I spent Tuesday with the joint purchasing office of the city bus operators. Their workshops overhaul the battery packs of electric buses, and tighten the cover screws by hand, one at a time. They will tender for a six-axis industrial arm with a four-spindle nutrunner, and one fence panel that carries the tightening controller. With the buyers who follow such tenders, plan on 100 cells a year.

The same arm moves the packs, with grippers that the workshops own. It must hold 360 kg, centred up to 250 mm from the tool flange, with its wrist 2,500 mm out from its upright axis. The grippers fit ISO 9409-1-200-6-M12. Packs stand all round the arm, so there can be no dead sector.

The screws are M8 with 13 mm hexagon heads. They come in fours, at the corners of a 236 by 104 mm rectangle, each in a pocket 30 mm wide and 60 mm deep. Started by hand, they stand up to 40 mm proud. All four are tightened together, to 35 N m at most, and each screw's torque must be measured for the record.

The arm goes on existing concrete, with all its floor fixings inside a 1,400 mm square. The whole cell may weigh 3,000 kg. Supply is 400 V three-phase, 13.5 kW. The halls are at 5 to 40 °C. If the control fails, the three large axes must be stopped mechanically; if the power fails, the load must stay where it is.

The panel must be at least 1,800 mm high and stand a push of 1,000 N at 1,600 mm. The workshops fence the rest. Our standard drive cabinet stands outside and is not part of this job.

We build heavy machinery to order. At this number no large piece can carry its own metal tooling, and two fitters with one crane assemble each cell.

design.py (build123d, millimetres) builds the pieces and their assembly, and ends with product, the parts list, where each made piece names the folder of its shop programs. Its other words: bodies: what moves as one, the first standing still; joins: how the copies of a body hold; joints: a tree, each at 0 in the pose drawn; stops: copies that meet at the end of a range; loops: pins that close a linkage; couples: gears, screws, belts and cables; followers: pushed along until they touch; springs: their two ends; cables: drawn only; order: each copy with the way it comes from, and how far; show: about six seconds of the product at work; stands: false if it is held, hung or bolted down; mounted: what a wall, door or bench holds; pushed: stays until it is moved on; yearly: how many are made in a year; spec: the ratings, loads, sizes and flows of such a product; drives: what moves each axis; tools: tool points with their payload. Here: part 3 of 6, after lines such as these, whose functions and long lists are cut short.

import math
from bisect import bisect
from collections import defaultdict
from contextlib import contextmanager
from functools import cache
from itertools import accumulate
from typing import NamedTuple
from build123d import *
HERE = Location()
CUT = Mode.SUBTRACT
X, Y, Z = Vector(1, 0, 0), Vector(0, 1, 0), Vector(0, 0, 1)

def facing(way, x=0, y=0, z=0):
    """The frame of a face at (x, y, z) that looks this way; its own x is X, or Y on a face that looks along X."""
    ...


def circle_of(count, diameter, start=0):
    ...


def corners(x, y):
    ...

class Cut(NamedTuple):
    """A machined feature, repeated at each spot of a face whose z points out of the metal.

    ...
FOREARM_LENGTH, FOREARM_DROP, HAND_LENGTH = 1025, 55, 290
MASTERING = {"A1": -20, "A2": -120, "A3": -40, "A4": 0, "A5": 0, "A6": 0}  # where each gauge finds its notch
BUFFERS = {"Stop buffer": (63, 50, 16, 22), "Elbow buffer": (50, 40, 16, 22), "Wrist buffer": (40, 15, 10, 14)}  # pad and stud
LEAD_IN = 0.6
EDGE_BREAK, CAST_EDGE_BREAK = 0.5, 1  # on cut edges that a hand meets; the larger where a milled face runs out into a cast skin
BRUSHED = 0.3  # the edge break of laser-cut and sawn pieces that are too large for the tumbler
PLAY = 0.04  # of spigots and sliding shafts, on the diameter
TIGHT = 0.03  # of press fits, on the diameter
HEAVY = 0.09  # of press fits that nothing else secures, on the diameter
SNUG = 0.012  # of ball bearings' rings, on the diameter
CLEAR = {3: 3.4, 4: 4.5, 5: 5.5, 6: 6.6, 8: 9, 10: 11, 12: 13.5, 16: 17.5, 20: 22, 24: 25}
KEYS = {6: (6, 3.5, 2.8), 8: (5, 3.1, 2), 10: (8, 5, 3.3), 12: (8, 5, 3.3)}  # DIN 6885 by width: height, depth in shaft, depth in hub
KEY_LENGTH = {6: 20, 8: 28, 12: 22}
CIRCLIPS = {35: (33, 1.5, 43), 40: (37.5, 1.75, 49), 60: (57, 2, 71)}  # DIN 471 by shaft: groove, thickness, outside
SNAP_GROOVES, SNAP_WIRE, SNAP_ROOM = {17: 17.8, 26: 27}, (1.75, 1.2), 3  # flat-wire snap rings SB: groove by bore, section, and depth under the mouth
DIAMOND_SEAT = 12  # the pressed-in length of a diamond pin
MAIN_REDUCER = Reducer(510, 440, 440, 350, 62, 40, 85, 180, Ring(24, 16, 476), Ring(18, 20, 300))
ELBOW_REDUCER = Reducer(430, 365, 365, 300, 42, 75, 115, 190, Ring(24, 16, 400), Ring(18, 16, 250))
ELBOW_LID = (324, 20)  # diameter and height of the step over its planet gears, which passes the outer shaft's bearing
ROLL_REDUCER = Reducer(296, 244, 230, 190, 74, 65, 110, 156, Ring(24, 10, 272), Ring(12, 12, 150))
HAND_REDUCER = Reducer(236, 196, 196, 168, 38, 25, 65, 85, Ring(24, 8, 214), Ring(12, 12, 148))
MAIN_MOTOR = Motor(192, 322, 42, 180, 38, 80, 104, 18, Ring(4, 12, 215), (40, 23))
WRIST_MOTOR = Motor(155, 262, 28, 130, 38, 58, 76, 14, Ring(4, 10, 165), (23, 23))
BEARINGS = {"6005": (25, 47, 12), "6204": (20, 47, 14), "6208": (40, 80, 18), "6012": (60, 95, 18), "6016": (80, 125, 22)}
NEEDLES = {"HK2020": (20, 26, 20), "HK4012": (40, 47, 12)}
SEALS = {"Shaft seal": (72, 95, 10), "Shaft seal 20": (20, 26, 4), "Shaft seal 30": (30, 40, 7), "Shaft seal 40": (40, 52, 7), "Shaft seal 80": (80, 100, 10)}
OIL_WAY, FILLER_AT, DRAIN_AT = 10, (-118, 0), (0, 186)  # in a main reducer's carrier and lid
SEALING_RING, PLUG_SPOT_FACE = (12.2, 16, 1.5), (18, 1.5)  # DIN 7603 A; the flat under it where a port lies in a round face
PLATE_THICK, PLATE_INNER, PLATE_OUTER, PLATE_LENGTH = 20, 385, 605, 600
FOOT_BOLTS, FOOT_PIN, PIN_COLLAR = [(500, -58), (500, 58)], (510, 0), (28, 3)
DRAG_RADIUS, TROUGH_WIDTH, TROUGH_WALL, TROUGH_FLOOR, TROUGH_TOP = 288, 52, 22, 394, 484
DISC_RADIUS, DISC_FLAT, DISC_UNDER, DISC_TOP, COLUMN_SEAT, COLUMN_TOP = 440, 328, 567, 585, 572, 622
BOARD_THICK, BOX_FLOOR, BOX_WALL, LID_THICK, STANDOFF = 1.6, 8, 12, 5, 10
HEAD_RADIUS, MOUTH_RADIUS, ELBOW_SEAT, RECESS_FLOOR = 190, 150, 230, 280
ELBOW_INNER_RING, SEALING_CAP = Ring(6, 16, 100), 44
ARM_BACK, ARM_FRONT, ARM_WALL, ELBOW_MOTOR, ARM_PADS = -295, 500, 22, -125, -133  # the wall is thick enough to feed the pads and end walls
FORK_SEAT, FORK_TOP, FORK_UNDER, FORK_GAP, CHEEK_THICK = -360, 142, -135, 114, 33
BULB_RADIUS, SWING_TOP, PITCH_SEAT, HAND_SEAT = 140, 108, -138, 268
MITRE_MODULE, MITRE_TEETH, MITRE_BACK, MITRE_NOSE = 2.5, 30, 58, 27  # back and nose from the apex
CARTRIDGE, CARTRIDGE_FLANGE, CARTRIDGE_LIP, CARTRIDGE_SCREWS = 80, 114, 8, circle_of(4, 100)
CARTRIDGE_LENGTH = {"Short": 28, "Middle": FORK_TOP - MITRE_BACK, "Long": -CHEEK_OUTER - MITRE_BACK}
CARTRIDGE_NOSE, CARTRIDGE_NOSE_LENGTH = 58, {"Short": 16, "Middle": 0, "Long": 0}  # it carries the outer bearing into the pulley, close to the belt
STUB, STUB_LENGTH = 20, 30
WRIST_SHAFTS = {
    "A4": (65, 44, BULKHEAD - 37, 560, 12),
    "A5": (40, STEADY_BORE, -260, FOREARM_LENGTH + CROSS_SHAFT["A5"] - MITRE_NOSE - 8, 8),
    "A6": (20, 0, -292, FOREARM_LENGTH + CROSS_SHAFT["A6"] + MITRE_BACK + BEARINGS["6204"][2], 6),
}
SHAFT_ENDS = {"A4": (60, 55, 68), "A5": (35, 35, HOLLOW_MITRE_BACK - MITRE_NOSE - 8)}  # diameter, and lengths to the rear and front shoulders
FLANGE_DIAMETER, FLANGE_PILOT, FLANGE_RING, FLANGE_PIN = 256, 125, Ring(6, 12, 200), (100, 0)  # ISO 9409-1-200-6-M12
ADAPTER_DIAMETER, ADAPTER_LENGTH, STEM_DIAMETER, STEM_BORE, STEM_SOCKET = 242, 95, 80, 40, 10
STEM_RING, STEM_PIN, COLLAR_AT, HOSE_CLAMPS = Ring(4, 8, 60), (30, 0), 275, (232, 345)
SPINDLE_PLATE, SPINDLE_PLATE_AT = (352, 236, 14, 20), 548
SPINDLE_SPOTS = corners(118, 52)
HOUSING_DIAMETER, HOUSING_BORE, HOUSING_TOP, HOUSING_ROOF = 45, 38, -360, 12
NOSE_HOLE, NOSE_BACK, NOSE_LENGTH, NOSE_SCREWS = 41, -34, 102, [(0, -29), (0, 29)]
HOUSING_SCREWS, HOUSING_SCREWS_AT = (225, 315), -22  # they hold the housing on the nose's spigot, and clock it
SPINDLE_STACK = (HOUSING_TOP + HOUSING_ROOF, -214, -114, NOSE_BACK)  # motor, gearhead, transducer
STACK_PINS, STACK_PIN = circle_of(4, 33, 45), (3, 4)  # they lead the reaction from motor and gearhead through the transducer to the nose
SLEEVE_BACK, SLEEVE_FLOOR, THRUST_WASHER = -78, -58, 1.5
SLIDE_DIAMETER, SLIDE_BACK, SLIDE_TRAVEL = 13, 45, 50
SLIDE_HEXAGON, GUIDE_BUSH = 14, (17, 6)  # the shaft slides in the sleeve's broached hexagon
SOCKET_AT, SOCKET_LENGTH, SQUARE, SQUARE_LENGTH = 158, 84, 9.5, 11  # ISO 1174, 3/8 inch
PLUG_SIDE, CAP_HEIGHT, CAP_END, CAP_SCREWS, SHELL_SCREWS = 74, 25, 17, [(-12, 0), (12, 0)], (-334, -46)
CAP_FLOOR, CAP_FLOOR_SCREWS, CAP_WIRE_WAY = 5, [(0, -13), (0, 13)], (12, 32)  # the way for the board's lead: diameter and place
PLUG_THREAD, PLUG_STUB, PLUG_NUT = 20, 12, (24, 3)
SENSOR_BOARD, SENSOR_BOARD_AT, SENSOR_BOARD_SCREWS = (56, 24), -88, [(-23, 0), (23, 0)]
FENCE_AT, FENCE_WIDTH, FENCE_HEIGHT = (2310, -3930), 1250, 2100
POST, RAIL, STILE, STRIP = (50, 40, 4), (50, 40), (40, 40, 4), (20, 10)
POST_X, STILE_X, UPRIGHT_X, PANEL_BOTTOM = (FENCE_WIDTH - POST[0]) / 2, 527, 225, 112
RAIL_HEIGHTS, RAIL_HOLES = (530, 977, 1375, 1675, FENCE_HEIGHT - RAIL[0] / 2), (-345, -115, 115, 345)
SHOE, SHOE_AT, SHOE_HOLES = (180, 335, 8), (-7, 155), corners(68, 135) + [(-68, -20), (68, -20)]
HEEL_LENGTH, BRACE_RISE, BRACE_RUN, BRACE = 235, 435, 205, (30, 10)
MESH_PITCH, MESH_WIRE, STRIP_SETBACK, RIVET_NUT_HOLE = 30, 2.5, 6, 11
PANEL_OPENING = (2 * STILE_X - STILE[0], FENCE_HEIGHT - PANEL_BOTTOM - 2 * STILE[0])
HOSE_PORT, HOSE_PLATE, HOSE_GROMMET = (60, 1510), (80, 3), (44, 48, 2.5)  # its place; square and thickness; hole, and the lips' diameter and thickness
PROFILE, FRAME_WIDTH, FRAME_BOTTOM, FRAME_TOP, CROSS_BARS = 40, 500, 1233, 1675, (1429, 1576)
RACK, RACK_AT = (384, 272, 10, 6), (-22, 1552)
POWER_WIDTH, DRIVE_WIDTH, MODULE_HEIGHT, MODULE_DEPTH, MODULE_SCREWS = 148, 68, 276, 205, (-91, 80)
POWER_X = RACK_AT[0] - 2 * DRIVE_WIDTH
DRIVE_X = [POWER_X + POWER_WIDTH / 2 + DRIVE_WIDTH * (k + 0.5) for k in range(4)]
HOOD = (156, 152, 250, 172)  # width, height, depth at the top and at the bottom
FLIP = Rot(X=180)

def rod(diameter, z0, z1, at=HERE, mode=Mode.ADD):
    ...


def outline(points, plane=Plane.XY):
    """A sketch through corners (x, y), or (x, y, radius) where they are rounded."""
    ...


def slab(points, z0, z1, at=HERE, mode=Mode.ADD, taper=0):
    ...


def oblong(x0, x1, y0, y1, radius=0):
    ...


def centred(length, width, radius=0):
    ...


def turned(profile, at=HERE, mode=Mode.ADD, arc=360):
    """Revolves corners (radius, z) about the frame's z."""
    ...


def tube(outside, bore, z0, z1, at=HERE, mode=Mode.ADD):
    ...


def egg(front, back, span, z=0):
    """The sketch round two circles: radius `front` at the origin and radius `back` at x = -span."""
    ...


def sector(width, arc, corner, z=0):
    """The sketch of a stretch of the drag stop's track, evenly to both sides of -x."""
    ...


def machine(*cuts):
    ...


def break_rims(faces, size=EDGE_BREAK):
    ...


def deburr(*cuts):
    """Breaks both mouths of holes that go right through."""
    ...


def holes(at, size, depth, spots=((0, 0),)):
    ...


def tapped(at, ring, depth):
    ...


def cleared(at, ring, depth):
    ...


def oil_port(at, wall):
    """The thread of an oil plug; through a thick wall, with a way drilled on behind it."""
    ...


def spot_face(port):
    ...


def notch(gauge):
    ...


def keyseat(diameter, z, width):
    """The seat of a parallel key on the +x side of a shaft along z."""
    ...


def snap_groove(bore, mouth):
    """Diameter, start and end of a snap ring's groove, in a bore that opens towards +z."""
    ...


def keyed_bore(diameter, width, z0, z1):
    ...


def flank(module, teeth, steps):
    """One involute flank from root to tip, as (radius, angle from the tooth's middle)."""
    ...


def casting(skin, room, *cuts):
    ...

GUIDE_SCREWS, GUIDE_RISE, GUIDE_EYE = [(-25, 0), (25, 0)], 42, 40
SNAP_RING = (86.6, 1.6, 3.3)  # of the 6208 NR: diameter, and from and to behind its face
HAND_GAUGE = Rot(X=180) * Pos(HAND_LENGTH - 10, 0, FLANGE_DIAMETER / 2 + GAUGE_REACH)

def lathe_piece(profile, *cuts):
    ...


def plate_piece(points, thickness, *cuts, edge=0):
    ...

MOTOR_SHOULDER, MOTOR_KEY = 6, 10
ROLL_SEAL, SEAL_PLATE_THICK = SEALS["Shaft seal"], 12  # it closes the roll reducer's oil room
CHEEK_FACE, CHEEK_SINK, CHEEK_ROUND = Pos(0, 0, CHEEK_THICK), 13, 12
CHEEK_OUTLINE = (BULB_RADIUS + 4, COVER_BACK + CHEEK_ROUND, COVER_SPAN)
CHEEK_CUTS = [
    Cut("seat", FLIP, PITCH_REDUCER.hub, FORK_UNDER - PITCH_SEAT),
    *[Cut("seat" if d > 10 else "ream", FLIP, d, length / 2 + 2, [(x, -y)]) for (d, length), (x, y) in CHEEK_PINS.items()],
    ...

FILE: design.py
def make_fork_cheek():  # bolted on, so that its inner face can be milled
    with BuildPart() as cheek:
        extrude(egg(*CHEEK_OUTLINE), CHEEK_THICK, dir=Z)
        fillet(cheek.edges().group_by(Axis.Z)[-1], CHEEK_ROUND)
        break_rims(cheek.faces().sort_by(Axis.Z)[:1])
        machine(*CHEEK_CUTS)
    return cheek.part


def cartridge_end(size):
    return CARTRIDGE_LENGTH[size] + CARTRIDGE_LIP + CARTRIDGE_NOSE_LENGTH[size]


def cartridge_profile(size):
    seat, end, (_, outer, width) = CARTRIDGE_LENGTH[size], cartridge_end(size), BEARINGS["6005"]
    sleeve, bore, seal, lip = (CARTRIDGE - PLAY) / 2, (outer - SNUG) / 2, SEALS["Shaft seal 30"][1] / 2, seat + CARTRIDGE_LIP
    outside = [(sleeve - 1, 0), (sleeve, 1), (sleeve, seat), (CARTRIDGE_FLANGE / 2, seat), (CARTRIDGE_FLANGE / 2, lip)]
    if end > lip:
        outside += [(CARTRIDGE_NOSE / 2, lip), (CARTRIDGE_NOSE / 2, end)]
    upper = [(bore + LEAD_IN, end), (bore, end - LEAD_IN), (bore, end - width), (seal + LEAD_IN, end - width), (seal, end - width - LEAD_IN)]
    return outside + upper + [(r, end - z) for r, z in upper[::-1]]


def cartridge_holes(size):
    return holes(Pos(0, 0, CARTRIDGE_LENGTH[size] + CARTRIDGE_LIP), CLEAR[6], CARTRIDGE_LIP, CARTRIDGE_SCREWS)


def cross_shaft_profile(size):
    """The collar between the bearings is the lip seal's track: induction hardened to 56 HRC and ground (DIN 3760)."""
    (bore, _, width), end = BEARINGS["6005"], cartridge_end(size)
    stub, journal, collar = (STUB + TIGHT) / 2, (bore + SNUG) / 2, SEALS["Shaft seal 30"][0] / 2
    half = [(0, -STUB_LENGTH), (stub - LEAD_IN, -STUB_LENGTH), (stub, 1 - STUB_LENGTH), (stub, 0.5)]
    half += [(journal - LEAD_IN, 0.5), (journal, 1.5), (journal, width), (collar - LEAD_IN, width), (collar, width + 1)]
    return half + [(r, end - z) for r, z in half[::-1]]


def cross_shaft_keyseats(size):
    return [keyseat(STUB, z, 6) for z in (-STUB_LENGTH / 2, cartridge_end(size) + STUB_LENGTH / 2)]


def make_short_cartridge():
    return lathe_piece(cartridge_profile("Short"), cartridge_holes("Short"))


def make_middle_cartridge():
    return lathe_piece(cartridge_profile("Middle"), cartridge_holes("Middle"))


def make_long_cartridge():
    return lathe_piece(cartridge_profile("Long"), cartridge_holes("Long"))


def make_short_cross_shaft():
    return lathe_piece(cross_shaft_profile("Short"), *cross_shaft_keyseats("Short"))


def make_middle_cross_shaft():
    return lathe_piece(cross_shaft_profile("Middle"), *cross_shaft_keyseats("Middle"))


def make_long_cross_shaft():
    return lathe_piece(cross_shaft_profile("Long"), *cross_shaft_keyseats("Long"))


FLANGE_SEAT = HAND_SEAT - HAND_LENGTH
FLANGE_BACK, FLANGE_SINK = FLANGE_SEAT - 4, 13
SHROUD_BORE, SHROUD_RADIUS, SHROUD_BACK = 115, 119, FLANGE_SEAT - HAND_REDUCER.front + 1.5  # it covers the reducer's screws and seal
TOOL_FLANGE_PROFILE = [
    *[(SEALING_CAP / 2, FLANGE_SEAT), (HAND_REDUCER.hub / 2, FLANGE_SEAT), (HAND_REDUCER.hub / 2, FLANGE_BACK + 1), (HAND_REDUCER.hub / 2 + 1, FLANGE_BACK)],
    *[(SHROUD_BORE, FLANGE_BACK), (SHROUD_BORE, SHROUD_BACK), (SHROUD_RADIUS - EDGE_BREAK, SHROUD_BACK)],
    *[(SHROUD_RADIUS, SHROUD_BACK + EDGE_BREAK), (SHROUD_RADIUS, FLANGE_BACK)],
    *[(FLANGE_DIAMETER / 2 - 2, FLANGE_BACK), (FLANGE_DIAMETER / 2, FLANGE_BACK + 2), (FLANGE_DIAMETER / 2, -2), (FLANGE_DIAMETER / 2 - 2, 0)],
    *[(FLANGE_PILOT / 2 + LEAD_IN, 0), (FLANGE_PILOT / 2, -LEAD_IN), (FLANGE_PILOT / 2, -8), (SEALING_CAP / 2, -8)],
]

FLANGE_NOTCH = notch((Pos(HAND_LENGTH, 0, 0) * Rot(Y=90) * Rot(Z=MASTERING["A6"])).inverse() * HAND_GAUGE)
FLANGE_THREADS = Cut("tap", HERE, 12, -FLANGE_BACK, FLANGE_RING.spots, True)
TOOL_FLANGE_CUTS = [
    Cut("pocket", HERE, 19, FLANGE_SINK, HAND_REDUCER.carrier.spots),
    cleared(HERE, HAND_REDUCER.carrier, -FLANGE_SEAT),
    Cut("ream", HERE, 12, 14, [FLANGE_PIN]),
]


def make_tool_flange():
    return lathe_piece(TOOL_FLANGE_PROFILE, *TOOL_FLANGE_CUTS, FLANGE_THREADS, FLANGE_NOTCH)


# Tool head

ADAPTER_PILOT, ADAPTER_SEAT, ADAPTER_WEB, ADAPTER_TOP = (FLANGE_PILOT - 2 * PLAY) / 2, 36, 50, 72
STEM_AT, STEM_FLANGE, STEM_FLANGE_PILOT = ADAPTER_LENGTH - STEM_SOCKET, 160, 100
ADAPTER_PROFILE = [
    *[(STEM_BORE / 2, ADAPTER_WEB), (45, ADAPTER_WEB), (45, -6), (ADAPTER_PILOT - 1, -6), (ADAPTER_PILOT, -5), (ADAPTER_PILOT, 0)],
    *[(ADAPTER_DIAMETER / 2 - EDGE_BREAK, 0), (ADAPTER_DIAMETER / 2, EDGE_BREAK), (ADAPTER_DIAMETER / 2, 38)],
    *[(STEM_FLANGE / 2, ADAPTER_TOP), (STEM_FLANGE_PILOT / 2 + LEAD_IN, ADAPTER_TOP)],
    *[(STEM_FLANGE_PILOT / 2, ADAPTER_TOP - LEAD_IN), (STEM_FLANGE_PILOT / 2, ADAPTER_TOP - 4), (STEM_BORE / 2, ADAPTER_TOP - 4)],
]
ADAPTER_CUTS = [
    Cut("pocket", Pos(0, 0, ADAPTER_TOP), 30, ADAPTER_TOP - ADAPTER_SEAT, FLANGE_RING.spots),
    cleared(Pos(0, 0, ADAPTER_SEAT), FLANGE_RING, ADAPTER_SEAT),
]
ADAPTER_STEM_HOLES = cleared(Pos(0, 0, ADAPTER_TOP - 4), STEM_RING, ADAPTER_TOP - 4 - ADAPTER_WEB)
ADAPTER_STEM_PIN = Cut("ream", ADAPTER_STEM_HOLES.at, 6, ADAPTER_STEM_HOLES.depth, [STEM_PIN], True)
ADAPTER_PIN_SLOT = Cut("pocket", FLIP, (14, 12 + PLAY, 6 + PLAY / 2), 14, [FLANGE_PIN])


def make_tool_adapter():
    return lathe_piece(ADAPTER_PROFILE, *ADAPTER_CUTS, ADAPTER_STEM_HOLES, ADAPTER_STEM_PIN, ADAPTER_PIN_SLOT)


STEM_FLANGE_SPIGOT = (STEM_FLANGE_PILOT - 2 * PLAY) / 2
STEM_FLANGE_PROFILE = [
    *[(STEM_BORE / 2, ADAPTER_TOP - 4), (STEM_FLANGE_SPIGOT - LEAD_IN, ADAPTER_TOP - 4), (STEM_FLANGE_SPIGOT, ADAPTER_TOP - 3)],
    *[(STEM_FLANGE_SPIGOT, ADAPTER_TOP + 0.4), (STEM_FLANGE / 2, ADAPTER_TOP + 0.4), (STEM_FLANGE / 2, ADAPTER_LENGTH - 2), (STEM_FLANGE / 2 - 2, ADAPTER_LENGTH)],
    *[(STEM_DIAMETER / 2 + 1, ADAPTER_LENGTH), (STEM_DIAMETER / 2, ADAPTER_LENGTH - 1), (STEM_DIAMETER / 2, STEM_AT), (STEM_BORE / 2, STEM_AT)],
]
STEM_FLANGE_HOLES = cleared(Pos(0, 0, STEM_AT), STEM_RING, STEM_AT - ADAPTER_TOP + 4)
STEM_FLANGE_PIN = holes(STEM_FLANGE_HOLES.at, CLEAR[6], STEM_FLANGE_HOLES.depth, [STEM_PIN])


def make_stem_flange():
    return lathe_piece(STEM_FLANGE_PROFILE, STEM_FLANGE_HOLES, STEM_FLANGE_PIN)


STEM_FOOT, STEM_FOOT_SCREWS, STEM_FOOT_SOCKET = (96, 164, 25, 30), [(0, -65), (0, 65)], 4
STEM_FOOT_AT = SPINDLE_PLATE_AT - SPINDLE_PLATE[2] - STEM_FOOT[2]
STEM_LENGTH, STEM_RADIUS = STEM_FOOT_AT + STEM_FOOT_SOCKET - STEM_AT, (STEM_DIAMETER - PLAY) / 2
STEM_END = [(STEM_BORE / 2, 0), (STEM_RADIUS - 1, 0), (STEM_RADIUS, 1), (STEM_RADIUS, 12), (STEM_DIAMETER / 2 + 1, 13)]
STEM_PROFILE = STEM_END + [(r, STEM_LENGTH - z) for r, z in STEM_END[::-1]]
STEM_THREADS = [tapped(at, STEM_RING, 16) for at in (FLIP, Pos(0, 0, STEM_LENGTH))]
STEM_PINS = [Cut("ream", cut.at, 6, 12, [STEM_PIN]) for cut in STEM_THREADS]
STEM_CLAMP_THREADS = [Cut("tap", Plane((0, -STEM_DIAMETER / 2 - 1, z - STEM_AT), Z, -Y).location, 6, 13, GUIDE_SCREWS) for z in HOSE_CLAMPS]


def make_stem():
    return lathe_piece(STEM_PROFILE, *STEM_THREADS, *STEM_PINS, *STEM_CLAMP_THREADS)


PLATE_PINS = [(28, 58), (-28, -50)]  # they centre and clock the spindle plate
STEM_FOOT_FACE = Pos(0, 0, STEM_FOOT[2])
STEM_FOOT_CUTS = [
    Cut("seat", FLIP, STEM_DIAMETER, STEM_FOOT_SOCKET),
    Cut("pocket", STEM_FOOT_FACE, 15, 10, STEM_RING.spots),
    cleared(STEM_FOOT_FACE, STEM_RING, STEM_FOOT[2] - STEM_FOOT_SOCKET),
    Cut("tap", STEM_FOOT_FACE, 12, STEM_FOOT[2], STEM_FOOT_SCREWS, True),
    Cut("pocket", facing(-Z, z=STEM_FOOT_SOCKET), (8, 6 + PLAY, 3 + PLAY / 2), 14, [STEM_PIN]),  # the socket centres the stem; its dowel only clocks it
    Cut("ream", STEM_FOOT_FACE, 8, 12, PLATE_PINS),
]


def make_stem_foot():
    return plate_piece(centred(*STEM_FOOT[:2], STEM_FOOT[3]), STEM_FOOT[2], *STEM_FOOT_CUTS)


SPINDLE_PLATE_FACE = Pos(0, 0, SPINDLE_PLATE[2])
SPINDLE_PLATE_CUTS = [
    Cut("seat", SPINDLE_PLATE_FACE, NOSE_HOLE, SPINDLE_PLATE[2], SPINDLE_SPOTS, True),
    Cut("tap", SPINDLE_PLATE_FACE, 6, SPINDLE_PLATE[2], [(x, y + v) for x, y in SPINDLE_SPOTS for _, v in NOSE_SCREWS], True),
    holes(SPINDLE_PLATE_FACE, CLEAR[12], SPINDLE_PLATE[2], STEM_FOOT_SCREWS),
    Cut("ream", FLIP, 8, 8.5, [(x, -y) for x, y in PLATE_PINS]),
]


def make_spindle_plate():
    return plate_piece(centred(*SPINDLE_PLATE[:2], SPINDLE_PLATE[3]), SPINDLE_PLATE[2], *SPINDLE_PLATE_CUTS, edge=EDGE_BREAK)


# Spindle


def stack_holes(z):
    return Cut("drill", facing(-Z, z=z), STACK_PIN[0] + 0.1, STACK_PIN[1] + 0.8, STACK_PINS)


HOUSING_FOOT, HOUSING_SEAT = -SPINDLE_PLATE[2], 39
HOUSING_SEAM = (HOUSING_DIAMETER - 1, -136, -134.5)  # diameter and ends of the groove over the gearhead
HOUSING_PROFILE = [
    *[(HOUSING_BORE / 2, SPINDLE_STACK[0]), (HOUSING_SEAT / 2, SPINDLE_STACK[0])],
    *[(HOUSING_SEAT / 2, HOUSING_TOP + 1), (HOUSING_SEAT / 2 + LEAD_IN, HOUSING_TOP), (HOUSING_DIAMETER / 2, HOUSING_TOP)],
    *[(HOUSING_DIAMETER / 2, HOUSING_FOOT), (HOUSING_SEAT / 2 + LEAD_IN, HOUSING_FOOT), (HOUSING_SEAT / 2, HOUSING_FOOT - 1)],
    *[(HOUSING_SEAT / 2, NOSE_BACK - 2), (HOUSING_BORE / 2, NOSE_BACK - 2)],
]
HOUSING_SCREW_SEATS = [Rot(Z=turn) * facing(X, HOUSING_DIAMETER / 2, 0, HOUSING_SCREWS_AT) for turn in HOUSING_SCREWS]
HOUSING_HOLES = [
    *[Cut("tap", facing(Y, 0, HOUSING_DIAMETER / 2, z), 3, 4, through=True) for z in SHELL_SCREWS],
    *[holes(at, CLEAR[4], 5) for at in HOUSING_SCREW_SEATS],
    holes(facing(Y, 0, HOUSING_DIAMETER / 2, SENSOR_BOARD_AT), 14, 7),  # the transducer's plug is drawn out through this
]


def make_spindle_housing():
    with BuildPart() as housing:
        turned(HOUSING_PROFILE)
        tube(HOUSING_DIAMETER + 2, *HOUSING_SEAM, mode=CUT)
        machine(*HOUSING_HOLES)
    return housing.part


PLUG_RADIUS = (HOUSING_SEAT + HEAVY) / 2
END_PLUG_PROFILE = [(7, 0), (PLUG_RADIUS, 0), (PLUG_RADIUS, HOUSING_ROOF - 1.5), (PLUG_RADIUS - LEAD_IN, HOUSING_ROOF), (7, HOUSING_ROOF)]
END_PLUG_THREADS = [Cut("tap", FLIP, 3, HOUSING_ROOF, CAP_SCREWS, True), Cut("tap", FLIP, 4, HOUSING_ROOF, CAP_FLOOR_SCREWS, True)]


def make_spindle_end_ring():
    return lathe_piece(END_PLUG_PROFILE, *END_PLUG_THREADS)


NOSE_FLANGE, NOSE_PILOT, NOSE_SPIGOT = (46, 74, 8), (NOSE_HOLE - PLAY) / 2, (HOUSING_SEAT - PLAY) / 2
NOSE_BORE, NOSE_SEAT, NOSE_REAR_SEAT = NEEDLES["HK2020"][1] / 2, NOSE_LENGTH - SNAP_ROOM - NEEDLES["HK2020"][2], HOUSING_FOOT + NEEDLES["HK2020"][2]
THRUST_SEAT, NOSE_GROOVE = NOSE_SEAT - 8, snap_groove(NEEDLES["HK2020"][1], NOSE_LENGTH)
NOSE_FRONT_BORE = [(NOSE_BORE + LEAD_IN, NOSE_LENGTH), (NOSE_BORE, NOSE_LENGTH - 1), (NOSE_BORE, THRUST_SEAT), (10.5, THRUST_SEAT)]
NOSE_REAR_BORE = [(NOSE_BORE + 0.5, NOSE_BACK), (NOSE_BORE + 0.5, HOUSING_FOOT - 1), (NOSE_BORE, HOUSING_FOOT), (NOSE_BORE, NOSE_REAR_SEAT), (10.5, NOSE_REAR_SEAT)]
NOSE_PROFILE = [
    *[(NOSE_SPIGOT - LEAD_IN, NOSE_BACK), (NOSE_SPIGOT, NOSE_BACK + 1), (NOSE_SPIGOT, HOUSING_FOOT + 1), (NOSE_PILOT, HOUSING_FOOT + 2), (NOSE_PILOT, 0)],
    *[(NOSE_FLANGE[1] / 2, 0), (NOSE_FLANGE[1] / 2, NOSE_FLANGE[2]), (19, NOSE_FLANGE[2]), (19, 70), (17, 72), (17, NOSE_LENGTH - 2), (15.5, NOSE_LENGTH)],
    *NOSE_FRONT_BORE,
    *NOSE_REAR_BORE[::-1],
]
NOSE_HOLES = holes(FLIP, CLEAR[6], NOSE_FLANGE[2], NOSE_SCREWS)
NOSE_THREADS = [Cut("tap", at * Pos(0, 0, NOSE_SPIGOT - HOUSING_DIAMETER / 2), 4, 7, through=True) for at in HOUSING_SCREW_SEATS]
NOSE_OUTLINE = centred(NOSE_FLANGE[0], NOSE_FLANGE[1] - 1, 22)


def make_spindle_nose():
    with BuildPart() as nose:
        turned(NOSE_PROFILE)
        rod(*NOSE_GROOVE, mode=CUT)
        slab(NOSE_OUTLINE, NOSE_BACK, NOSE_LENGTH, mode=Mode.INTERSECT)
        machine(NOSE_HOLES, stack_holes(NOSE_BACK), *NOSE_THREADS)
    return nose.part


SLEEVE_RADIUS, SLEEVE_END, SLEEVE_HEXAGON = (NEEDLES["HK2020"][0] - PLAY) / 2, SOCKET_AT - SLIDE_TRAVEL, SLIDE_HEXAGON + 0.1
SLEEVE_COLLAR, BUSH_SEAT = (THRUST_SEAT + THRUST_WASHER + 0.1, NOSE_SEAT - THRUST_WASHER - 0.1), SLEEVE_END - SNAP_ROOM - GUIDE_BUSH[1]
SLEEVE_GROOVE = snap_groove(GUIDE_BUSH[0], SLEEVE_END)
SLEEVE_MOUTH = [(GUIDE_BUSH[0] / 2 + 0.3, SLEEVE_END), (GUIDE_BUSH[0] / 2, SLEEVE_END - 0.5), (GUIDE_BUSH[0] / 2, BUSH_SEAT), (SLIDE_HEXAGON / 2, BUSH_SEAT)]
SLEEVE_PROFILE = [
    *[(SLIDE_HEXAGON / 2, SLEEVE_BACK), (SLEEVE_RADIUS - 1, SLEEVE_BACK), (SLEEVE_RADIUS, SLEEVE_BACK + 1), (SLEEVE_RADIUS, SLEEVE_COLLAR[0])],
    *[(NOSE_BORE - 0.5, SLEEVE_COLLAR[0]), (NOSE_BORE - 0.5, SLEEVE_COLLAR[1]), (SLEEVE_RADIUS, SLEEVE_COLLAR[1])],
    *[(SLEEVE_RADIUS, SLEEVE_END - 1), (SLEEVE_RADIUS - 0.5, SLEEVE_END)],
    *SLEEVE_MOUTH,
]


def make_drive_sleeve():
    with BuildPart() as sleeve:
        turned(SLEEVE_PROFILE)
        rod(*SLEEVE_GROOVE, mode=CUT)
        hexagon(SLEEVE_HEXAGON, SLEEVE_BACK, SLEEVE_END, mode=CUT)
    return sleeve.part


SLIDE_RADIUS, SLIDE_END = (SLIDE_DIAMETER - 2 * PLAY) / 2, SOCKET_AT + SQUARE_LENGTH
SLIDE_SHANK = [(5, SLIDE_END), (SLIDE_RADIUS, SLIDE_END - 2), (SLIDE_RADIUS, BUSH_SEAT)]
SOCKET_PIN_AT = SOCKET_AT + SQUARE_LENGTH / 2
SLIDE_HOLE = holes(facing(X, SQUARE / 2, 0, SOCKET_PIN_AT), 3.2, SQUARE)


def make_sliding_shaft():
    with BuildPart() as shaft:
        hexagon(SLIDE_HEXAGON, SLIDE_BACK, BUSH_SEAT)
        turned([(0, SLIDE_END), *SLIDE_SHANK, (0, BUSH_SEAT)])
        with BuildSketch(Plane.XY.offset(SOCKET_AT)):
            Circle(SLIDE_DIAMETER)
            Rectangle(SQUARE, SQUARE, mode=CUT)
        extrude(amount=SQUARE_LENGTH, mode=CUT)
        machine(SLIDE_HOLE)
    return shaft.part


SPRING_OUTER, SPRING_WIRE, SPRING_COILS, SPRING_FREE, SPRING_FITTED = 13, 1.2, 30, 130, SLIDE_BACK - SLEEVE_FLOOR


def make_spindle_spring():
    return lathe_piece(oblong(SPRING_OUTER / 2 - SPRING_WIRE, SPRING_OUTER / 2, 0, SPRING_FITTED))


SHELL_WALL, SHELL_RIM, SHELL_SEAT, SENSOR_BOARD_SEAT, CAP_SEAT, MOULD_DRAFT = 2.5, 15, 39.4, 46, 8, 1
SHELL_END_ROUND = 4  # outside; one wall less inside


def drafted_pin(diameter, z0, z1, at, mode=Mode.ADD):
    """A boss or core pin that narrows from z0 to z1."""
    turned([(0, z0), (diameter / 2, z0), (diameter / 2 - math.tan(math.radians(MOULD_DRAFT)) * abs(z1 - z0), z1), (0, z1)], at, mode)


def spindle_shell(inset):
    ridge = [(49 - inset, HOUSING_TOP - 1), (49 - inset, -325), (45 - inset, -318), (45 - inset, -150), (60 - inset, -122), (60 - inset, -60)]
    with BuildPart() as shell:
        slab(oblong(inset - 18, 18 - inset, 1 - HOUSING_FOOT + inset, -HOUSING_TOP - inset), SHELL_RIM, 62, facing(Y), taper=MOULD_DRAFT)
        slab([(0, HOUSING_TOP - 1), *ridge, (50 - inset, HOUSING_FOOT), (0, HOUSING_FOOT)], -20, 20, facing(X), Mode.INTERSECT)
        fillet([e for e in shell.edges() if e.center().Y > 40 and abs(e.center().X) > 10], 7 - inset)
        ends = shell.faces().sort_by(Axis.Z)
        fillet([e for end in (ends[0], ends[-1]) for e in end.edges() if e.center().Y > SHELL_RIM + 1], SHELL_END_ROUND - inset)
    return shell.part


@cache
def spindle_cover_room():
    inner = spindle_shell(SHELL_WALL)
    with BuildPart() as room:
        add(inner)
        for z in SHELL_SCREWS:
            drafted_pin(11.5, 60, SHELL_SEAT - SHELL_WALL, facing(Y, z=z), CUT)
            drafted_pin(8, SHELL_SEAT, SHELL_RIM, facing(Y, z=z), CUT)
            drafted_pin(CLEAR[3] + 0.8, 18, SHELL_SEAT, facing(Y, z=z))
        for z, _ in SENSOR_BOARD_SCREWS:
            drafted_pin(7, 60, SENSOR_BOARD_SEAT, facing(Y, z=SENSOR_BOARD_AT + z), CUT)
            drafted_pin(2.5, SENSOR_BOARD_SEAT - 1, 56, facing(Y, z=SENSOR_BOARD_AT + z))
        rod(HOUSING_DIAMETER, HOUSING_TOP - 5, 0)
        slab(oblong(-9, 9, -HOUSING_TOP - 6, 5 - HOUSING_TOP), SHELL_RIM, 40, facing(Y), taper=3)  # the wire's way to the cap
    return room.part


@cache
def spindle_cover_skin():
    outer = spindle_shell(0)
    with BuildPart() as skin:
        add(outer)
        for z in SHELL_SCREWS:
            drafted_pin(7.2, 62, SHELL_SEAT, facing(Y, z=z), CUT)
    return skin.part


def make_spindle_cover():
    return casting(spindle_cover_skin(), spindle_cover_room())


def cap_shell(inset):
    with BuildPart() as shell:
        levels = [(0, inset), (inset - CAP_HEIGHT, inset + math.tan(math.radians(1.5 * MOULD_DRAFT)) * (CAP_HEIGHT - inset))]
        loft([Rot(Z=-90) * egg(HOUSING_DIAMETER / 2 - less, CAP_END - less, PLUG_SIDE, z) for z, less in levels], ruled=True)
        fillet(shell.edges().group_by(Axis.Z)[0], 5 - inset)
    return shell.part


@cache
def spindle_cap_room():
    inner = cap_shell(SHELL_WALL)
    with BuildPart() as room:
        add(inner)
        for x, y in CAP_SCREWS:
            drafted_pin(10, -CAP_HEIGHT, SHELL_WALL - CAP_SEAT, Pos(x, y), CUT)
            drafted_pin(7.6, -CAP_SEAT, 0, Pos(x, y), CUT)
            drafted_pin(CLEAR[3] + 0.5, 0, -CAP_SEAT, Pos(x, y))
    return room.part


@cache
def spindle_cap_skin():
    outer = cap_shell(0)
    with BuildPart() as skin:
        add(outer)
        for x, y in CAP_SCREWS:
            drafted_pin(6.8, -CAP_HEIGHT, -CAP_SEAT, Pos(x, y), CUT)
    return skin.part


def make_spindle_cap():
    return casting(spindle_cap_skin(), spindle_cap_room())


CAP_FLOOR_FACE = Pos(0, 0, CAP_FLOOR)
CAP_FLOOR_HOLES = [holes(CAP_FLOOR_FACE, CLEAR[3], CAP_FLOOR, CAP_SCREWS), holes(CAP_FLOOR_FACE, CLEAR[4], CAP_FLOOR, CAP_FLOOR_SCREWS)]


def make_cap_floor():
    with BuildPart() as floor:
        extrude(Rot(Z=-90) * egg(HOUSING_DIAMETER / 2, CAP_END, PLUG_SIDE), CAP_FLOOR, dir=Z)
        for size, y in ((16.5, 0), CAP_WIRE_WAY, (PLUG_THREAD + 0.5, PLUG_SIDE)):  # for the grommet, the board's lead and the connector
            rod(size, 0, CAP_FLOOR, Pos(0, y), CUT)
        machine(*CAP_FLOOR_HOLES)
    return floor.part


# Fence: each bar runs along z from 0


def box_tube(size, length, *cuts, edge=0):
    width, depth, wall = size
    with BuildPart() as bar:
        with BuildSketch():
            RectangleRounded(width, depth, wall + 1)
            RectangleRounded(width - 2 * wall, depth - 2 * wall, 1, mode=CUT)
        extrude(amount=length)
        if edge:
            chamfer(bar.faces().filter_by(Plane.XY).edges(), edge)
        machine(*cuts)
    return bar.part


def nut_seats(size, bottom):
    return [Cut("seat", facing(Y, 0, size[1] / 2, z - bottom), RIVET_NUT_HOLE, size[2], through=True) for z in RAIL_HEIGHTS]


POST_NUTS, STILE_NUTS = nut_seats(POST, SHOE[2]), nut_seats(STILE, PANEL_BOTTOM)
END_CAP = 3
STILE_LENGTH = FENCE_HEIGHT - PANEL_BOTTOM - END_CAP


def make_fence_post():
    return box_tube(POST, FENCE_HEIGHT - SHOE[2] - END_CAP, *POST_NUTS)


def make_post_heel():
    return box_tube(POST, HEEL_LENGTH)


ANCHOR_HOLES = holes(Pos(0, 0, SHOE[2]), CLEAR[12], SHOE[2], SHOE_HOLES)


def post_shoe(edge=0):
    return plate_piece(centred(*SHOE[:2], 3), SHOE[2], ANCHOR_HOLES, edge=edge)


def make_post_shoe():
    plate = post_shoe(BRUSHED)
    with BuildPart() as shoe:
        add(plate)
        deburr(ANCHOR_HOLES)
    return shoe.part


BRACE_LEAN = math.degrees(math.atan2(BRACE_RUN - 20, BRACE_RISE))
BRACE_LENGTH, GUSSET_THICK = math.hypot(BRACE_RUN - 20, BRACE_RISE), 6


def make_post_gusset():
    return plate_piece([(0, 0), (BRACE_RUN, 0), (20, BRACE_RISE), (0, BRACE_RISE)], GUSSET_THICK)


def make_post_brace():
    return plate_piece(centred(*BRACE), round(BRACE_LENGTH))


def make_panel_stile():
    return box_tube(STILE, STILE_LENGTH, *STILE_NUTS, edge=BRUSHED)


def make_panel_bar():
    return box_tube(STILE, PANEL_OPENING[0])


def make_long_mesh_strip():
    return plate_piece(centred(*STRIP), PANEL_OPENING[1])


def make_short_mesh_strip():
    return plate_piece(centred(*STRIP), PANEL_OPENING[0] - 2 * STRIP[0])


def make_hose_plate():
    return plate_piece(centred(HOSE_PLATE[0], HOSE_PLATE[0], 6), HOSE_PLATE[1], holes(FLIP, HOSE_GROMMET[0], HOSE_PLATE[1]))


def rail_section():
    with BuildSketch() as profile:
        RectangleRounded(*RAIL, 2)
        with Locations((-14.5, 0), (14.5, 0)):
            RectangleRounded(13, RAIL[1] - 8, 2, mode=CUT)
        with Locations((0, -RAIL[1] / 2)):
            Rectangle(5, 3, mode=CUT)
        fillet(profile.vertices().sort_by_distance((0, -RAIL[1] / 2, 0))[:4], EDGE_BREAK)
    return profile.sketch


def slotted_section(slots):
    """A 40 x 40 framing profile with 8 mm T-slots on the sides at these angles."""
    half = PROFILE / 2
    lip = [(half + 1, 4), (half - 4, 4), (half - 4, 10), (half - 7, 10), (half - 12, 5)]
    with BuildSketch() as profile:
        RectangleRounded(PROFILE, PROFILE, 3)
        Circle(5, mode=CUT)
        for turn in range(0, 360, 90):
            side = lip if turn in slots else lip[2:]
            Polygon(*side, *[(x, -y) for x, y in side[::-1]], align=None, rotation=turn, mode=CUT)
        fillet([v for v in profile.vertices() if math.isclose(min(abs(v.X), abs(v.Y)), lip[0][1])], EDGE_BREAK)
    return profile.sketch


def profile_bar(profile, length, *cuts, edge=0):
    with BuildPart() as bar:
        extrude(profile, length, dir=Z)
        if edge:
            chamfer(bar.faces().filter_by(Plane.XY).edges(), edge)
        machine(*cuts)
        deburr(*[cut for cut in cuts if cut.kind == "drill"])
    return bar.part


def from_behind(kind, size, places):
    return [Cut(kind, facing(Y, 0, RAIL[1] / 2, z), size, RAIL[1], through=True) for z in places]


UPRIGHT_BOTTOM = RAIL_HEIGHTS[0] - RAIL[0] / 2
RAIL_CUTS = [
    *from_behind("drill", CLEAR[8], [FENCE_WIDTH / 2 + x for x in (-POST_X, -STILE_X, STILE_X, POST_X)]),
    *from_behind("drill", 13, [FENCE_WIDTH / 2 + x for x in RAIL_HOLES]),
    *from_behind("tap", 8, [FENCE_WIDTH / 2 + x for x in (-UPRIGHT_X, UPRIGHT_X)]),
]
UPRIGHT_CUTS = from_behind("drill", CLEAR[8], [z - UPRIGHT_BOTTOM for z in RAIL_HEIGHTS])
CROSS_BAR_CUTS = from_behind("drill", CLEAR[6], [FRAME_WIDTH / 2 + x for x in (-UPRIGHT_X, UPRIGHT_X)])


def make_fence_rail():
    return profile_bar(rail_section(), FENCE_WIDTH, *RAIL_CUTS, edge=BRUSHED)


def make_fence_upright():
    return profile_bar(rail_section(), FENCE_HEIGHT - UPRIGHT_BOTTOM, *UPRIGHT_CUTS, edge=BRUSHED)


# Controller frame

TWO_SLOTS, FOUR_SLOTS, FRAME_UPRIGHT = (90, 180), (0, 90, 180, 270), FRAME_TOP - FRAME_BOTTOM - PROFILE


def make_frame_bar():
    return profile_bar(slotted_section(TWO_SLOTS), FRAME_WIDTH, edge=BRUSHED)


def make_frame_upright():
    return profile_bar(slotted_section(FOUR_SLOTS), FRAME_UPRIGHT, edge=BRUSHED)


def make_frame_cross_bar():
    return profile_bar(slotted_section(FOUR_SLOTS), FRAME_WIDTH, *CROSS_BAR_CUTS, edge=BRUSHED)


JUNCTION_BOX, JUNCTION_AT, RACK_SINK = (290, 76, 68), (74, -40), 6.5
JUNCTION_OUTLET = [port - rack - box for port, rack, box in zip(HOSE_PORT, RACK_AT, JUNCTION_AT)]
JUNCTION_SCREWS = [(JUNCTION_AT[0] + x, JUNCTION_AT[1]) for x in (-100, 100)]
RACK_SCREWS = [(x, z - RACK_AT[1]) for x in (-150, 150) for z in CROSS_BARS]
MODULE_SPOTS = [(x - RACK_AT[0], y) for x in (POWER_X, *DRIVE_X) for y in MODULE_SCREWS]
BACKPLANE, BACKPLANE_AT, BUS_PLUG = (360, 26, 18), (10, 112), (30, 16)  # it carries the DC link, 24 V, stop and data lines
BUS_SPOTS, BACKPLANE_SCREWS = [(x - RACK_AT[0] - 8, BACKPLANE_AT[1]) for x in (POWER_X, *DRIVE_X)], [(-90, BACKPLANE_AT[1]), (134, BACKPLANE_AT[1])]
RACK_CUTS = [
    Cut("pocket", Pos(0, 0, RACK[2]), (BUS_PLUG[0] + 1, BUS_PLUG[1] + 1, 4), RACK[2] + 0.3, BUS_SPOTS),
    Cut("tap", Pos(0, 0, RACK[2]), 4, RACK[2], BACKPLANE_SCREWS, True),
    Cut("pocket", Pos(0, 0, RACK[2]), 11, RACK_SINK, RACK_SCREWS + JUNCTION_SCREWS),
    holes(Pos(0, 0, RACK[2]), CLEAR[6], RACK[2], RACK_SCREWS + JUNCTION_SCREWS + MODULE_SPOTS),
]


def make_rack_plate():
    return plate_piece(centred(*RACK[:2], RACK[3]), RACK[2], *RACK_CUTS, edge=EDGE_BREAK)


HOOD_SHEET, HOOD_PORT, HOOD_SCREWS, HOOD_HOLE = 3, (17, 62), [(10, PROFILE / 2 + 2), (62, PROFILE / 2 + 2)], 7
HOOD_HALF, HOOD_BEND, HOOD_FRONT = HOOD[0] / 2 - HOOD_SHEET, round(math.degrees(math.atan2(HOOD[1], HOOD[2] - HOOD[3]))), 165
HOOD_FLOOR = [(HOOD_HALF, -HOOD[3]), (HOOD_HALF, PROFILE - 4), (-2, PROFILE - 4), (-2, 0), (-HOOD_HALF, 0), (-HOOD_HALF, -HOOD[3])]


def make_cable_hood():
    bend = facing(X, 0, -HOOD[3], 2 * HOOD_SHEET) * Rot(Z=-90 - HOOD_BEND)
    with BuildPart() as hood:
        slab(HOOD_FLOOR, 0, HOOD_SHEET)
        turned(oblong(HOOD_SHEET, 2 * HOOD_SHEET, -HOOD_HALF, HOOD_HALF), bend, arc=HOOD_BEND)
        slab(oblong(HOOD_SHEET, 2 * HOOD_SHEET, -HOOD_FRONT, 0), -HOOD_HALF, HOOD_HALF, bend)
        machine(holes(Pos(0, 0, HOOD_SHEET), HOOD_HOLE, HOOD_SHEET, HOOD_SCREWS))
    return hood.part


def make_hood_cheek():
    _, height, top, bottom = HOOD
    return plate_piece([(0, 0), (0, height, 3), (-top - 4, height, 1), (-bottom - 4, 0, 2 * HOOD_SHEET)], HOOD_SHEET)


def make_transducer_board():
    return plate_piece(centred(*SENSOR_BOARD), BOARD_THICK, holes(Pos(0, 0, BOARD_THICK), 3.2, BOARD_THICK, SENSOR_BOARD_SCREWS))


# Bought: standard parts

HEADS = {3: (5.5, 2.5), 4: (7, 3), 6: (10, 5), 8: (13, 6), 10: (16, 8), 12: (18, 10), 16: (24, 14), 20: (30, 17)}  # ISO 4762: head, key
WASHERS = {6: (6.4, 12, 1.6), 16: (17, 30, 3), 24: (25, 44, 4)}  # ISO 7089: bore, outside, thickness


def hexagon(across_flats, z0, z1, at=HERE, mode=Mode.ADD):
    slab(circle_of(6, across_flats / math.cos(math.pi / 6)), z0, z1, at, mode)


def cap_screw(d, length):
    (head, key), edge = HEADS[d], 0.09 * d
    with BuildPart() as screw:
        turned([(0, -length), (d / 2, -length), (d / 2, 0), (head / 2, 0), (head / 2, d - edge), (head / 2 - edge, d), (0, d)])
        hexagon(key, 0.45 * d, d, mode=CUT)
    return screw.part


def make_tray_screw():
    with BuildPart() as screw:
        turned([(0, -12), (3, -12), (3, 0), (5.25, 0), (5.25, 0.5), (4.4, 2, 4), (2.1, 3.3), (0, 3.3)])
        hexagon(4, 1, 3.3, mode=CUT)
    return screw.part


def stepped(*steps, bore=0):
    """A round part of steps (diameter, from, to)."""
    side = [(d / 2, z) for d, *ends in steps for z in ends]
    return lathe_piece([(bore / 2, side[0][1]), *side, (bore / 2, side[-1][1])])


def washer(bore, outside, thickness):
    return stepped((outside, 0, thickness), bore=bore)


def make_foot_bolt():
    with BuildPart() as bolt:
        rod(24, -55, 0)
        hexagon(36, 0, 15)
    return bolt.part


def make_floor_anchor():  # what stands above the concrete
    with BuildPart() as anchor:
        rod(16, -PLATE_THICK, 32)
        rod(30, 0, 3)
        hexagon(24, 3, 17)
    return anchor.part


def make_sealing_cap():
    seat = (SEALING_CAP + 0.3) / 2
    return lathe_piece([(0, 0), (seat - 1.3, 0), (seat - 1.3, -10), (seat - 0.6, -10), (seat, -8), (seat, 0), (seat + 1.5, 0), (seat + 1.5, 3), (0, 3)])


def oil_plug(head):
    with BuildPart() as plug:
        rod(12, -12, 0)
        rod(17, 0, head)
        hexagon(6, head - 7, head, mode=CUT)
    return plug.part


def buffer(name):
    pad, height, stud, length = BUFFERS[name]
    return lathe_piece([(0, -length), (stud / 2, -length), (stud / 2, 0), (pad / 2, 0), (pad / 2, height, 4), (0, height)])


def circlip(d):  # without its lugs
    groove, thick, outside = CIRCLIPS[d]
    with BuildPart() as clip:
        turned(oblong(groove / 2, outside / 2, -thick, 0), Rot(Z=10), arc=340)
    return clip.part


def snap_ring(bore):
    radius, (width, thick) = SNAP_GROOVES[bore] / 2, SNAP_WIRE
    with BuildPart() as ring:
        turned(oblong(radius - width, radius, 0, thick), Rot(Z=20), arc=320)
    return ring.part


def trough_pad(width, arc, corner):
    with BuildPart() as pad:
        extrude(sector(width, arc, corner), TROUGH_TOP - TROUGH_FLOOR, dir=Z)
    return pad.part


def make_rivet_nut():  # without the fold that setting raises
    body = RIVET_NUT_HOLE / 2
    return lathe_piece([(4.5, 0), (body + LEAD_IN, 0), (body, -LEAD_IN), (body, -16), (4, -16), (4, -7), (4.5, -7)])


def make_flattened_pin():
    with BuildPart() as pin:
        turned([(0, 0), (8, 0), (10, 2), (10, 38), (8, 40), (0, 40)])
        for side in (-1, 1):
            slab(oblong(side * 4, side * 11, -11, 11), PLATE_THICK, 40, mode=CUT)
        rod(20 + TIGHT, 2, PLATE_THICK)
        rod(PIN_COLLAR[0], PLATE_THICK, PLATE_THICK + PIN_COLLAR[1])
    return pin.part


def dowel(d, length):
    return lathe_piece([(0, 0), (0.4 * d, 0), (d / 2, 0.1 * d), (d / 2, length - 0.1 * d), (0.4 * d, length), (0, length)])


def diamond_pin(d, length):
    """Beyond its seat it is relieved along x, towards the round dowel."""
    with BuildPart() as pin:
        add(dowel(d - PLAY, length))
        rod(d + TIGHT, 0.1 * d, DIAMOND_SEAT)
        for side in (-1, 1):
            slab([(side * 0.3 * d, 0), (side * 0.06 * d, 0.6 * d), (side * d, 0.6 * d), (side * d, -0.6 * d), (side * 0.06 * d, -0.6 * d)], DIAMOND_SEAT, length, mode=CUT)
    return pin.part


def standoff(d, across_flats, length):
    with BuildPart() as post:
        hexagon(across_flats, 0, length)
        rod(d, -2 * d, 0)
        rod(d, length - 2.3 * d, length, mode=CUT)
    return post.part


def parallel_key(width):
    with BuildPart() as key:
        with BuildSketch():
            SlotOverall(KEY_LENGTH[width], width)
        extrude(amount=KEYS[width][0])
    return key.part


def bearing_ring(name, outer):
    bore, outside, width = BEARINGS[name]
    split = bore + 0.32 * (outside - bore)
    ring = (SNAP_RING[0], width - SNAP_RING[2], width - SNAP_RING[1])
    steps = [(outside, 0, ring[1]), ring, (outside, ring[2], width)] if name == "6208" else [(outside, 0, width)]
    return stepped(*steps, bore=split + 0.1) if outer else stepped((split, 0, width), bore=bore)


def needle_bearing(name):
    bore, outside, width = NEEDLES[name]
    return stepped((outside + TIGHT, 0, width), bore=bore + 0.06)  # the drawn cup is sold oversize


def make_slot_nut():
    with BuildPart() as nut:
        slab(centred(20, 13), 0, 5)
        slab(centred(20, 7.6), 5, 7.5)
        rod(6, 0, 7.5, mode=CUT)
    return nut.part


BRACKET_HOLE, BRACKET_LEG = 24, 6

def make_corner_bracket():
    with BuildPart() as bracket:
        slab([(0, 0), (38, 0), (38, BRACKET_LEG), (BRACKET_LEG, 38), (0, 38)], -15, 15)
        slab(oblong(BRACKET_LEG, 40, BRACKET_LEG, 40), -11, 11, mode=CUT)
        machine(holes(facing(Y, BRACKET_HOLE, BRACKET_LEG), CLEAR[6], BRACKET_LEG), holes(facing(X, BRACKET_LEG, BRACKET_HOLE), CLEAR[6], BRACKET_LEG))
    return bracket.part


def tube_plug(size):
    width, depth, wall = size
    with BuildPart() as plug:
        slab(centred(width, depth, wall + 1), 0, END_CAP)
        slab(centred(width - 2 * wall - 5, depth - 2 * wall - 5, 1), -10, 0)
        for z in (-10, -7, -4):  # the ribs as they lie in the tube
            slab(centred(width - 2 * wall + PLAY, depth - 2 * wall + PLAY, 1), z, z + 1.2)
    return plug.part


# Bought: servo motors

MOTOR_SOCKETS, PLUG_LENGTH, PLUG_PITCH = (-22, 22), {23: 50, 40: 70}, {23: 1, 40: 1.5}


def motor_sockets(motor):
    """The power socket and the resolver socket."""
    return [facing(-Y, x, -motor.square / 2, 35 - motor.length) for x in MOTOR_SOCKETS]


def motor_layout(motor):
    """The bore for the stator, and where the windings begin and end."""
    return 0.8 * motor.square, -motor.length + 80, -30


def motor_housing(motor):
    half, (bore, _, front) = motor.square / 2, motor_layout(motor)
    notch = motor.screws.spots[0][0] - motor.screws.thread - 1
    with BuildPart() as housing:
        slab(centred(motor.square, motor.square, 14), -motor.length, 0)
        for sx, sy in corners(1, 1):
            slab(oblong(sx * notch, sx * (half + 1), sy * notch, sy * (half + 1)), -motor.length, -motor.foot, mode=CUT)
        slab(centred(0.68 * motor.square, 0.68 * motor.square, 8), -motor.length - motor.cap, -motor.length)
        rod(motor.pilot - 2 * PLAY, 0, 4)
        for size, socket in zip(motor.plugs, motor_sockets(motor)):
            rod(size, 0, 14, socket)
        machine(cleared(HERE, motor.screws, motor.foot))
        rod(bore, 22 - motor.length, front + 8, mode=CUT)
        rod(80, 6 - motor.length - motor.cap, -2, mode=CUT)
        rod(50, -2, 4, mode=CUT)
    return housing.part


def motor_stator(motor):
    bore, back, front = motor_layout(motor)
    return stepped((bore, back, front), bore=motor.rotor + 2)


def motor_rotor(motor):
    _, back, front = motor_layout(motor)
    with BuildPart() as rotor:
        rod(48, 10 - motor.length - motor.cap, MOTOR_SHOULDER)
        rod(motor.rotor, back, front)
        rod(58, 20 - motor.length, -20)
        rod(motor.shaft + 0.02, MOTOR_SHOULDER, motor.shaft_length)
        slab(oblong(14, motor.shaft / 2 + 3, -5, 5), MOTOR_SHOULDER + 4, motor.shaft_length - 6)
        if motor == WRIST_MOTOR:
            keyed_bore(STUB + 0.06, 6, 26, motor.shaft_length)
    return rotor.part


def motor_brake(motor):
    return stepped((motor_layout(motor)[0], 22 - motor.length, 68 - motor.length), bore=59)


def make_motor_bearing():
    return stepped((80, 0, 17.9), bore=48.06)


def make_motor_resolver():
    return stepped((80, 0, 16), bore=49)


def motor_plug(size):
    radius, length = size / 2, PLUG_LENGTH[size]
    with BuildPart() as plug:
        turned([(0, 2), (radius + 2.5, 2), (radius + 2.5, 20), (radius + 1, 22), (radius + 1, length - 8), (0.75 * radius, length), (0, length)])
        rod(size, 2, 14, mode=CUT)
    return plug.part


# Bought: cycloidal reducers


def reducer_layout(unit):
    """Where the discs begin and end, where the carrier ends, and the radius of the main bearings' seats."""
    end = unit.length - 18
    return 0.32 * unit.length, end - 0.13 * unit.length, end, unit.hub / 2 + 0.28 * (unit.body - unit.hub)


def carrier_posts(unit):
    """Places and diameter of the posts that pass through the discs."""
    return (unit.carrier.spots, 19) if unit == ROLL_REDUCER else (circle_of(6, 0.74 * unit.hub, 30), 0.14 * unit.hub)


def crank_spots(unit):
    return circle_of(3, 0.55 * unit.hub)


MAIN_DRAIN = oil_port(Pos(*DRAIN_AT, MAIN_REDUCER.length), 14)[0]
ELBOW_PORTS = [oil_port(Rot(Z=turn) * facing(X, ELBOW_REDUCER.neck / 2 - PLUG_SPOT_FACE[1], 0, 24), 25)[0] for turn in (90, 270)]


def reducer_case(unit):
    first, last, _, seat = reducer_layout(unit)
    ring, body, lid = seat - 1.5, (unit.body - 2 * PLAY) / 2, unit.length - 4
    inlet = 0 if unit == MAIN_REDUCER else unit.bore / 2
    rear = [(seat, unit.length)] if unit == ROLL_REDUCER else [(inlet, unit.length), (inlet, lid), (seat, lid)]
    end = unit.length
    if unit == ELBOW_REDUCER:
        dome, end = ELBOW_LID[0] / 2, end - ELBOW_LID[1]
        rear = [(dome, end), (dome, unit.length), *rear[:2], (dome - 5, lid), (dome - 5, end - 3.5), (seat, end - 3.5)]
    flange = [(unit.neck / 2, unit.front), (unit.flange / 2 - 1, unit.front), (unit.flange / 2, unit.front + 1), (unit.flange / 2, unit.back)]
    with BuildPart() as case:
        outside = [(seat, 5), (unit.neck / 2, 5), *flange, (body, unit.back), (body, end - 1), (body - 1, end)]
        turned([*outside, *rear, (seat, last), (ring, last), (ring, first), (seat, first)])
        machine(cleared(Pos(0, 0, unit.back), unit.case, unit.back - unit.front))
        if unit == MAIN_REDUCER:
            rod(22, -MAIN_DRAIN.depth, 0, MAIN_DRAIN.at)
            machine(MAIN_DRAIN)
        if unit == ELBOW_REDUCER:
            tube(66, SEALS["Shaft seal 40"][1], unit.length, unit.length + 8)
            machine(*map(spot_face, ELBOW_PORTS), *ELBOW_PORTS)
    return case.part


def carrier_threads(unit):
    rings = {ROLL_REDUCER: [], ELBOW_REDUCER: [unit.carrier, ELBOW_INNER_RING]}.get(unit, [unit.carrier])
    return [Cut("tap", FLIP, ring.thread, 2 * ring.thread, ring.spots, True) for ring in rings]


def reducer_carrier(unit):
    first, last, end, _ = reducer_layout(unit)
    (spots, post), hub = carrier_posts(unit), (unit.hub - 2 * PLAY) / 2
    with BuildPart() as carrier:
        turned([(unit.bore / 2, 0), (hub - 1, 0), (hub, 1), (hub, first), (unit.bore / 2, first)])
        tube(2 * hub, unit.bore, last, end)
        for z in (first - main_bearing_width(unit) - 2.05, last + main_bearing_width(unit) + 0.05):
            tube(unit.hub + 6, unit.hub - 6, z, z + 2)
        with Locations(*[(x, y, (first + last) / 2) for x, y in spots]):
            Cylinder(post / 2, last - first)
        machine(*carrier_threads(unit), holes(Pos(0, 0, end), 0.08 * unit.hub, end - first + 12, crank_spots(unit)))
        if unit == ROLL_REDUCER:
            machine(cleared(FLIP, unit.carrier, end))
        if unit == MAIN_REDUCER:
            machine(holes(FLIP, OIL_WAY, first, [FILLER_AT]))
    return carrier.part


def main_bearing_width(unit):
    return round(0.1 * unit.length)


def reducer_bearing(unit):
    return stepped((2 * reducer_layout(unit)[3], 0, main_bearing_width(unit)), bore=unit.hub)


def lip_seal(shaft, bore, width):
    """Its open side, towards the oil, is +z."""
    seat, hub, wall = bore / 2 + min(0.45, width / 20), shaft / 2, min(2, (bore - shaft) / 6)
    lip = [(hub + wall, wall), (hub + wall, 3 * wall), (hub, 3 * wall), (hub - 0.2 * wall, 2.5 * wall)]
    return lathe_piece([(hub + 0.25 * wall, 0), (seat, 0), (seat, width), (seat - wall, width), (seat - wall, wall), *lip])


def reducer_seal(unit):
    return lip_seal(unit.hub, 2 * reducer_layout(unit)[3], 8)


def reducer_disc(unit):
    first, last, _, seat = reducer_layout(unit)
    (spots, post), lobes = carrier_posts(unit), 39
    rim = seat - 2.5 - 0.008 * unit.hub
    valleys, crests = circle_of(lobes, 2 * rim - 0.016 * unit.hub), circle_of(lobes, 2 * rim + 0.016 * unit.hub, 180 / lobes)
    with BuildPart() as disc:
        with BuildSketch():
            with BuildLine():
                for k in range(lobes):
                    ThreePointArc(valleys[k], crests[k], valleys[(k + 1) % lobes])
            make_face()
            Circle(unit.bore / 2 + 1, mode=CUT)
            with Locations(*spots):
                Circle(post / 2 + 1.5, mode=CUT)
            with Locations(*crank_spots(unit)):
                Circle(0.04 * unit.hub, mode=CUT)
        extrude(amount=(last - first) / 2 - 1.5)
    return disc.part


def reducer_crank(unit):
    first, _, end, _ = reducer_layout(unit)
    return stepped((0.08 * unit.hub, first - 12, end + 2), (0.55 * unit.hub - unit.bore, end + 2, end + 12))


def input_gear(steps, bore, key, depth):
    with BuildPart() as gear:
        for step in steps:
            rod(*step)
        keyed_bore(bore, key, steps[0][1], depth)
    return gear.part


def make_main_input_gear():
    reach = COLUMN_TOP - COLUMN_SEAT + MAIN_REDUCER.length - 6
    return input_gear([(MAIN_REDUCER.bore - 2, MOTOR_SHOULDER, reach)], MAIN_MOTOR.shaft, MOTOR_KEY, MAIN_MOTOR.shaft_length + 1)


def make_elbow_input_gear():
    reach = ELBOW_SEAT - ELBOW_REDUCER.length - ELBOW_MOTOR + 40
    return input_gear([(56, MOTOR_SHOULDER, 90), (ELBOW_REDUCER.bore - 2, 90, reach)], MAIN_MOTOR.shaft, MOTOR_KEY, MAIN_MOTOR.shaft_length + 1)


def make_roll_input_gear():
    """Its origin is the outer shaft's end; the seal in its nose runs on the middle shaft."""
    (_, last, end, _), face = reducer_layout(ROLL_REDUCER), FOREARM_LENGTH + FORK_SEAT - WRIST_SHAFTS["A4"][3]
    bore, back = SHAFT_ENDS["A4"][0] + 0.06, 4 - SHAFT_ENDS["A4"][2]
    with BuildPart() as gear:
        tube(ROLL_SEAL[0], WRIST_SHAFTS["A4"][1], back, 15)
        for z in (face - end - 1.8, face - last + 0.2):
            tube(ROLL_REDUCER.bore + 1.5, ROLL_SEAL[0] - 2, z, z + 1.6)
        keyed_bore(bore, 12, back, 3)
        turned([(0, back), (bore / 2 + 1, back), (bore / 2, back + 2), (0, back + 2)], mode=CUT)
        slab([(-9, back), (9, back), (6, back + 6), (-6, back + 6)], 0, bore / 2 + KEYS[12][2], facing(X), CUT)  # leads the key in
        rod(SEALS["Shaft seal 40"][1], 8, 15, mode=CUT)
    return gear.part


def stub_input_gear(unit):
    return input_gear([(31, 0, 2), (unit.bore - 2, 2, unit.length + 1)], STUB, 6, STUB_LENGTH + 1)


# Bought: gears, pulleys and belts of the wrist


def mitre_gear(bore, key, back):
    """The apex is at the origin, the back face at z = back, and a tooth stands on +x."""
    pitch, root2 = MITRE_MODULE * MITRE_TEETH / 2, math.sqrt(2)
    side = []
    for radius, angle in flank(MITRE_MODULE, MITRE_TEETH * root2, 3):
        out = radius / root2 - pitch
        side.append(((pitch + out) / (pitch - out), angle * root2))
    tooth = [(slope, -a) for slope, a in side] + side[::-1]
    star = [(slope, a + 2 * math.pi * k / MITRE_TEETH) for k in range(MITRE_TEETH) for slope, a in tooth]
    levels = [outline([(z * s * math.cos(a), z * s * math.sin(a)) for s, a in star], Plane.XY.offset(z)) for z in (23, pitch + 2.1)]
    with BuildPart() as gear:
        loft(levels, ruled=True)
        turned([(0, MITRE_NOSE), (26, MITRE_NOSE), (29, 24), (pitch + 8, pitch - 8), (pitch - 3, pitch + 3), (0, pitch + 3)], mode=Mode.INTERSECT)
        rod(60, pitch, back - 2)
        rod(bore + 11, back - 2, back)
        keyed_bore(bore, key, 20, back)
    return gear.part
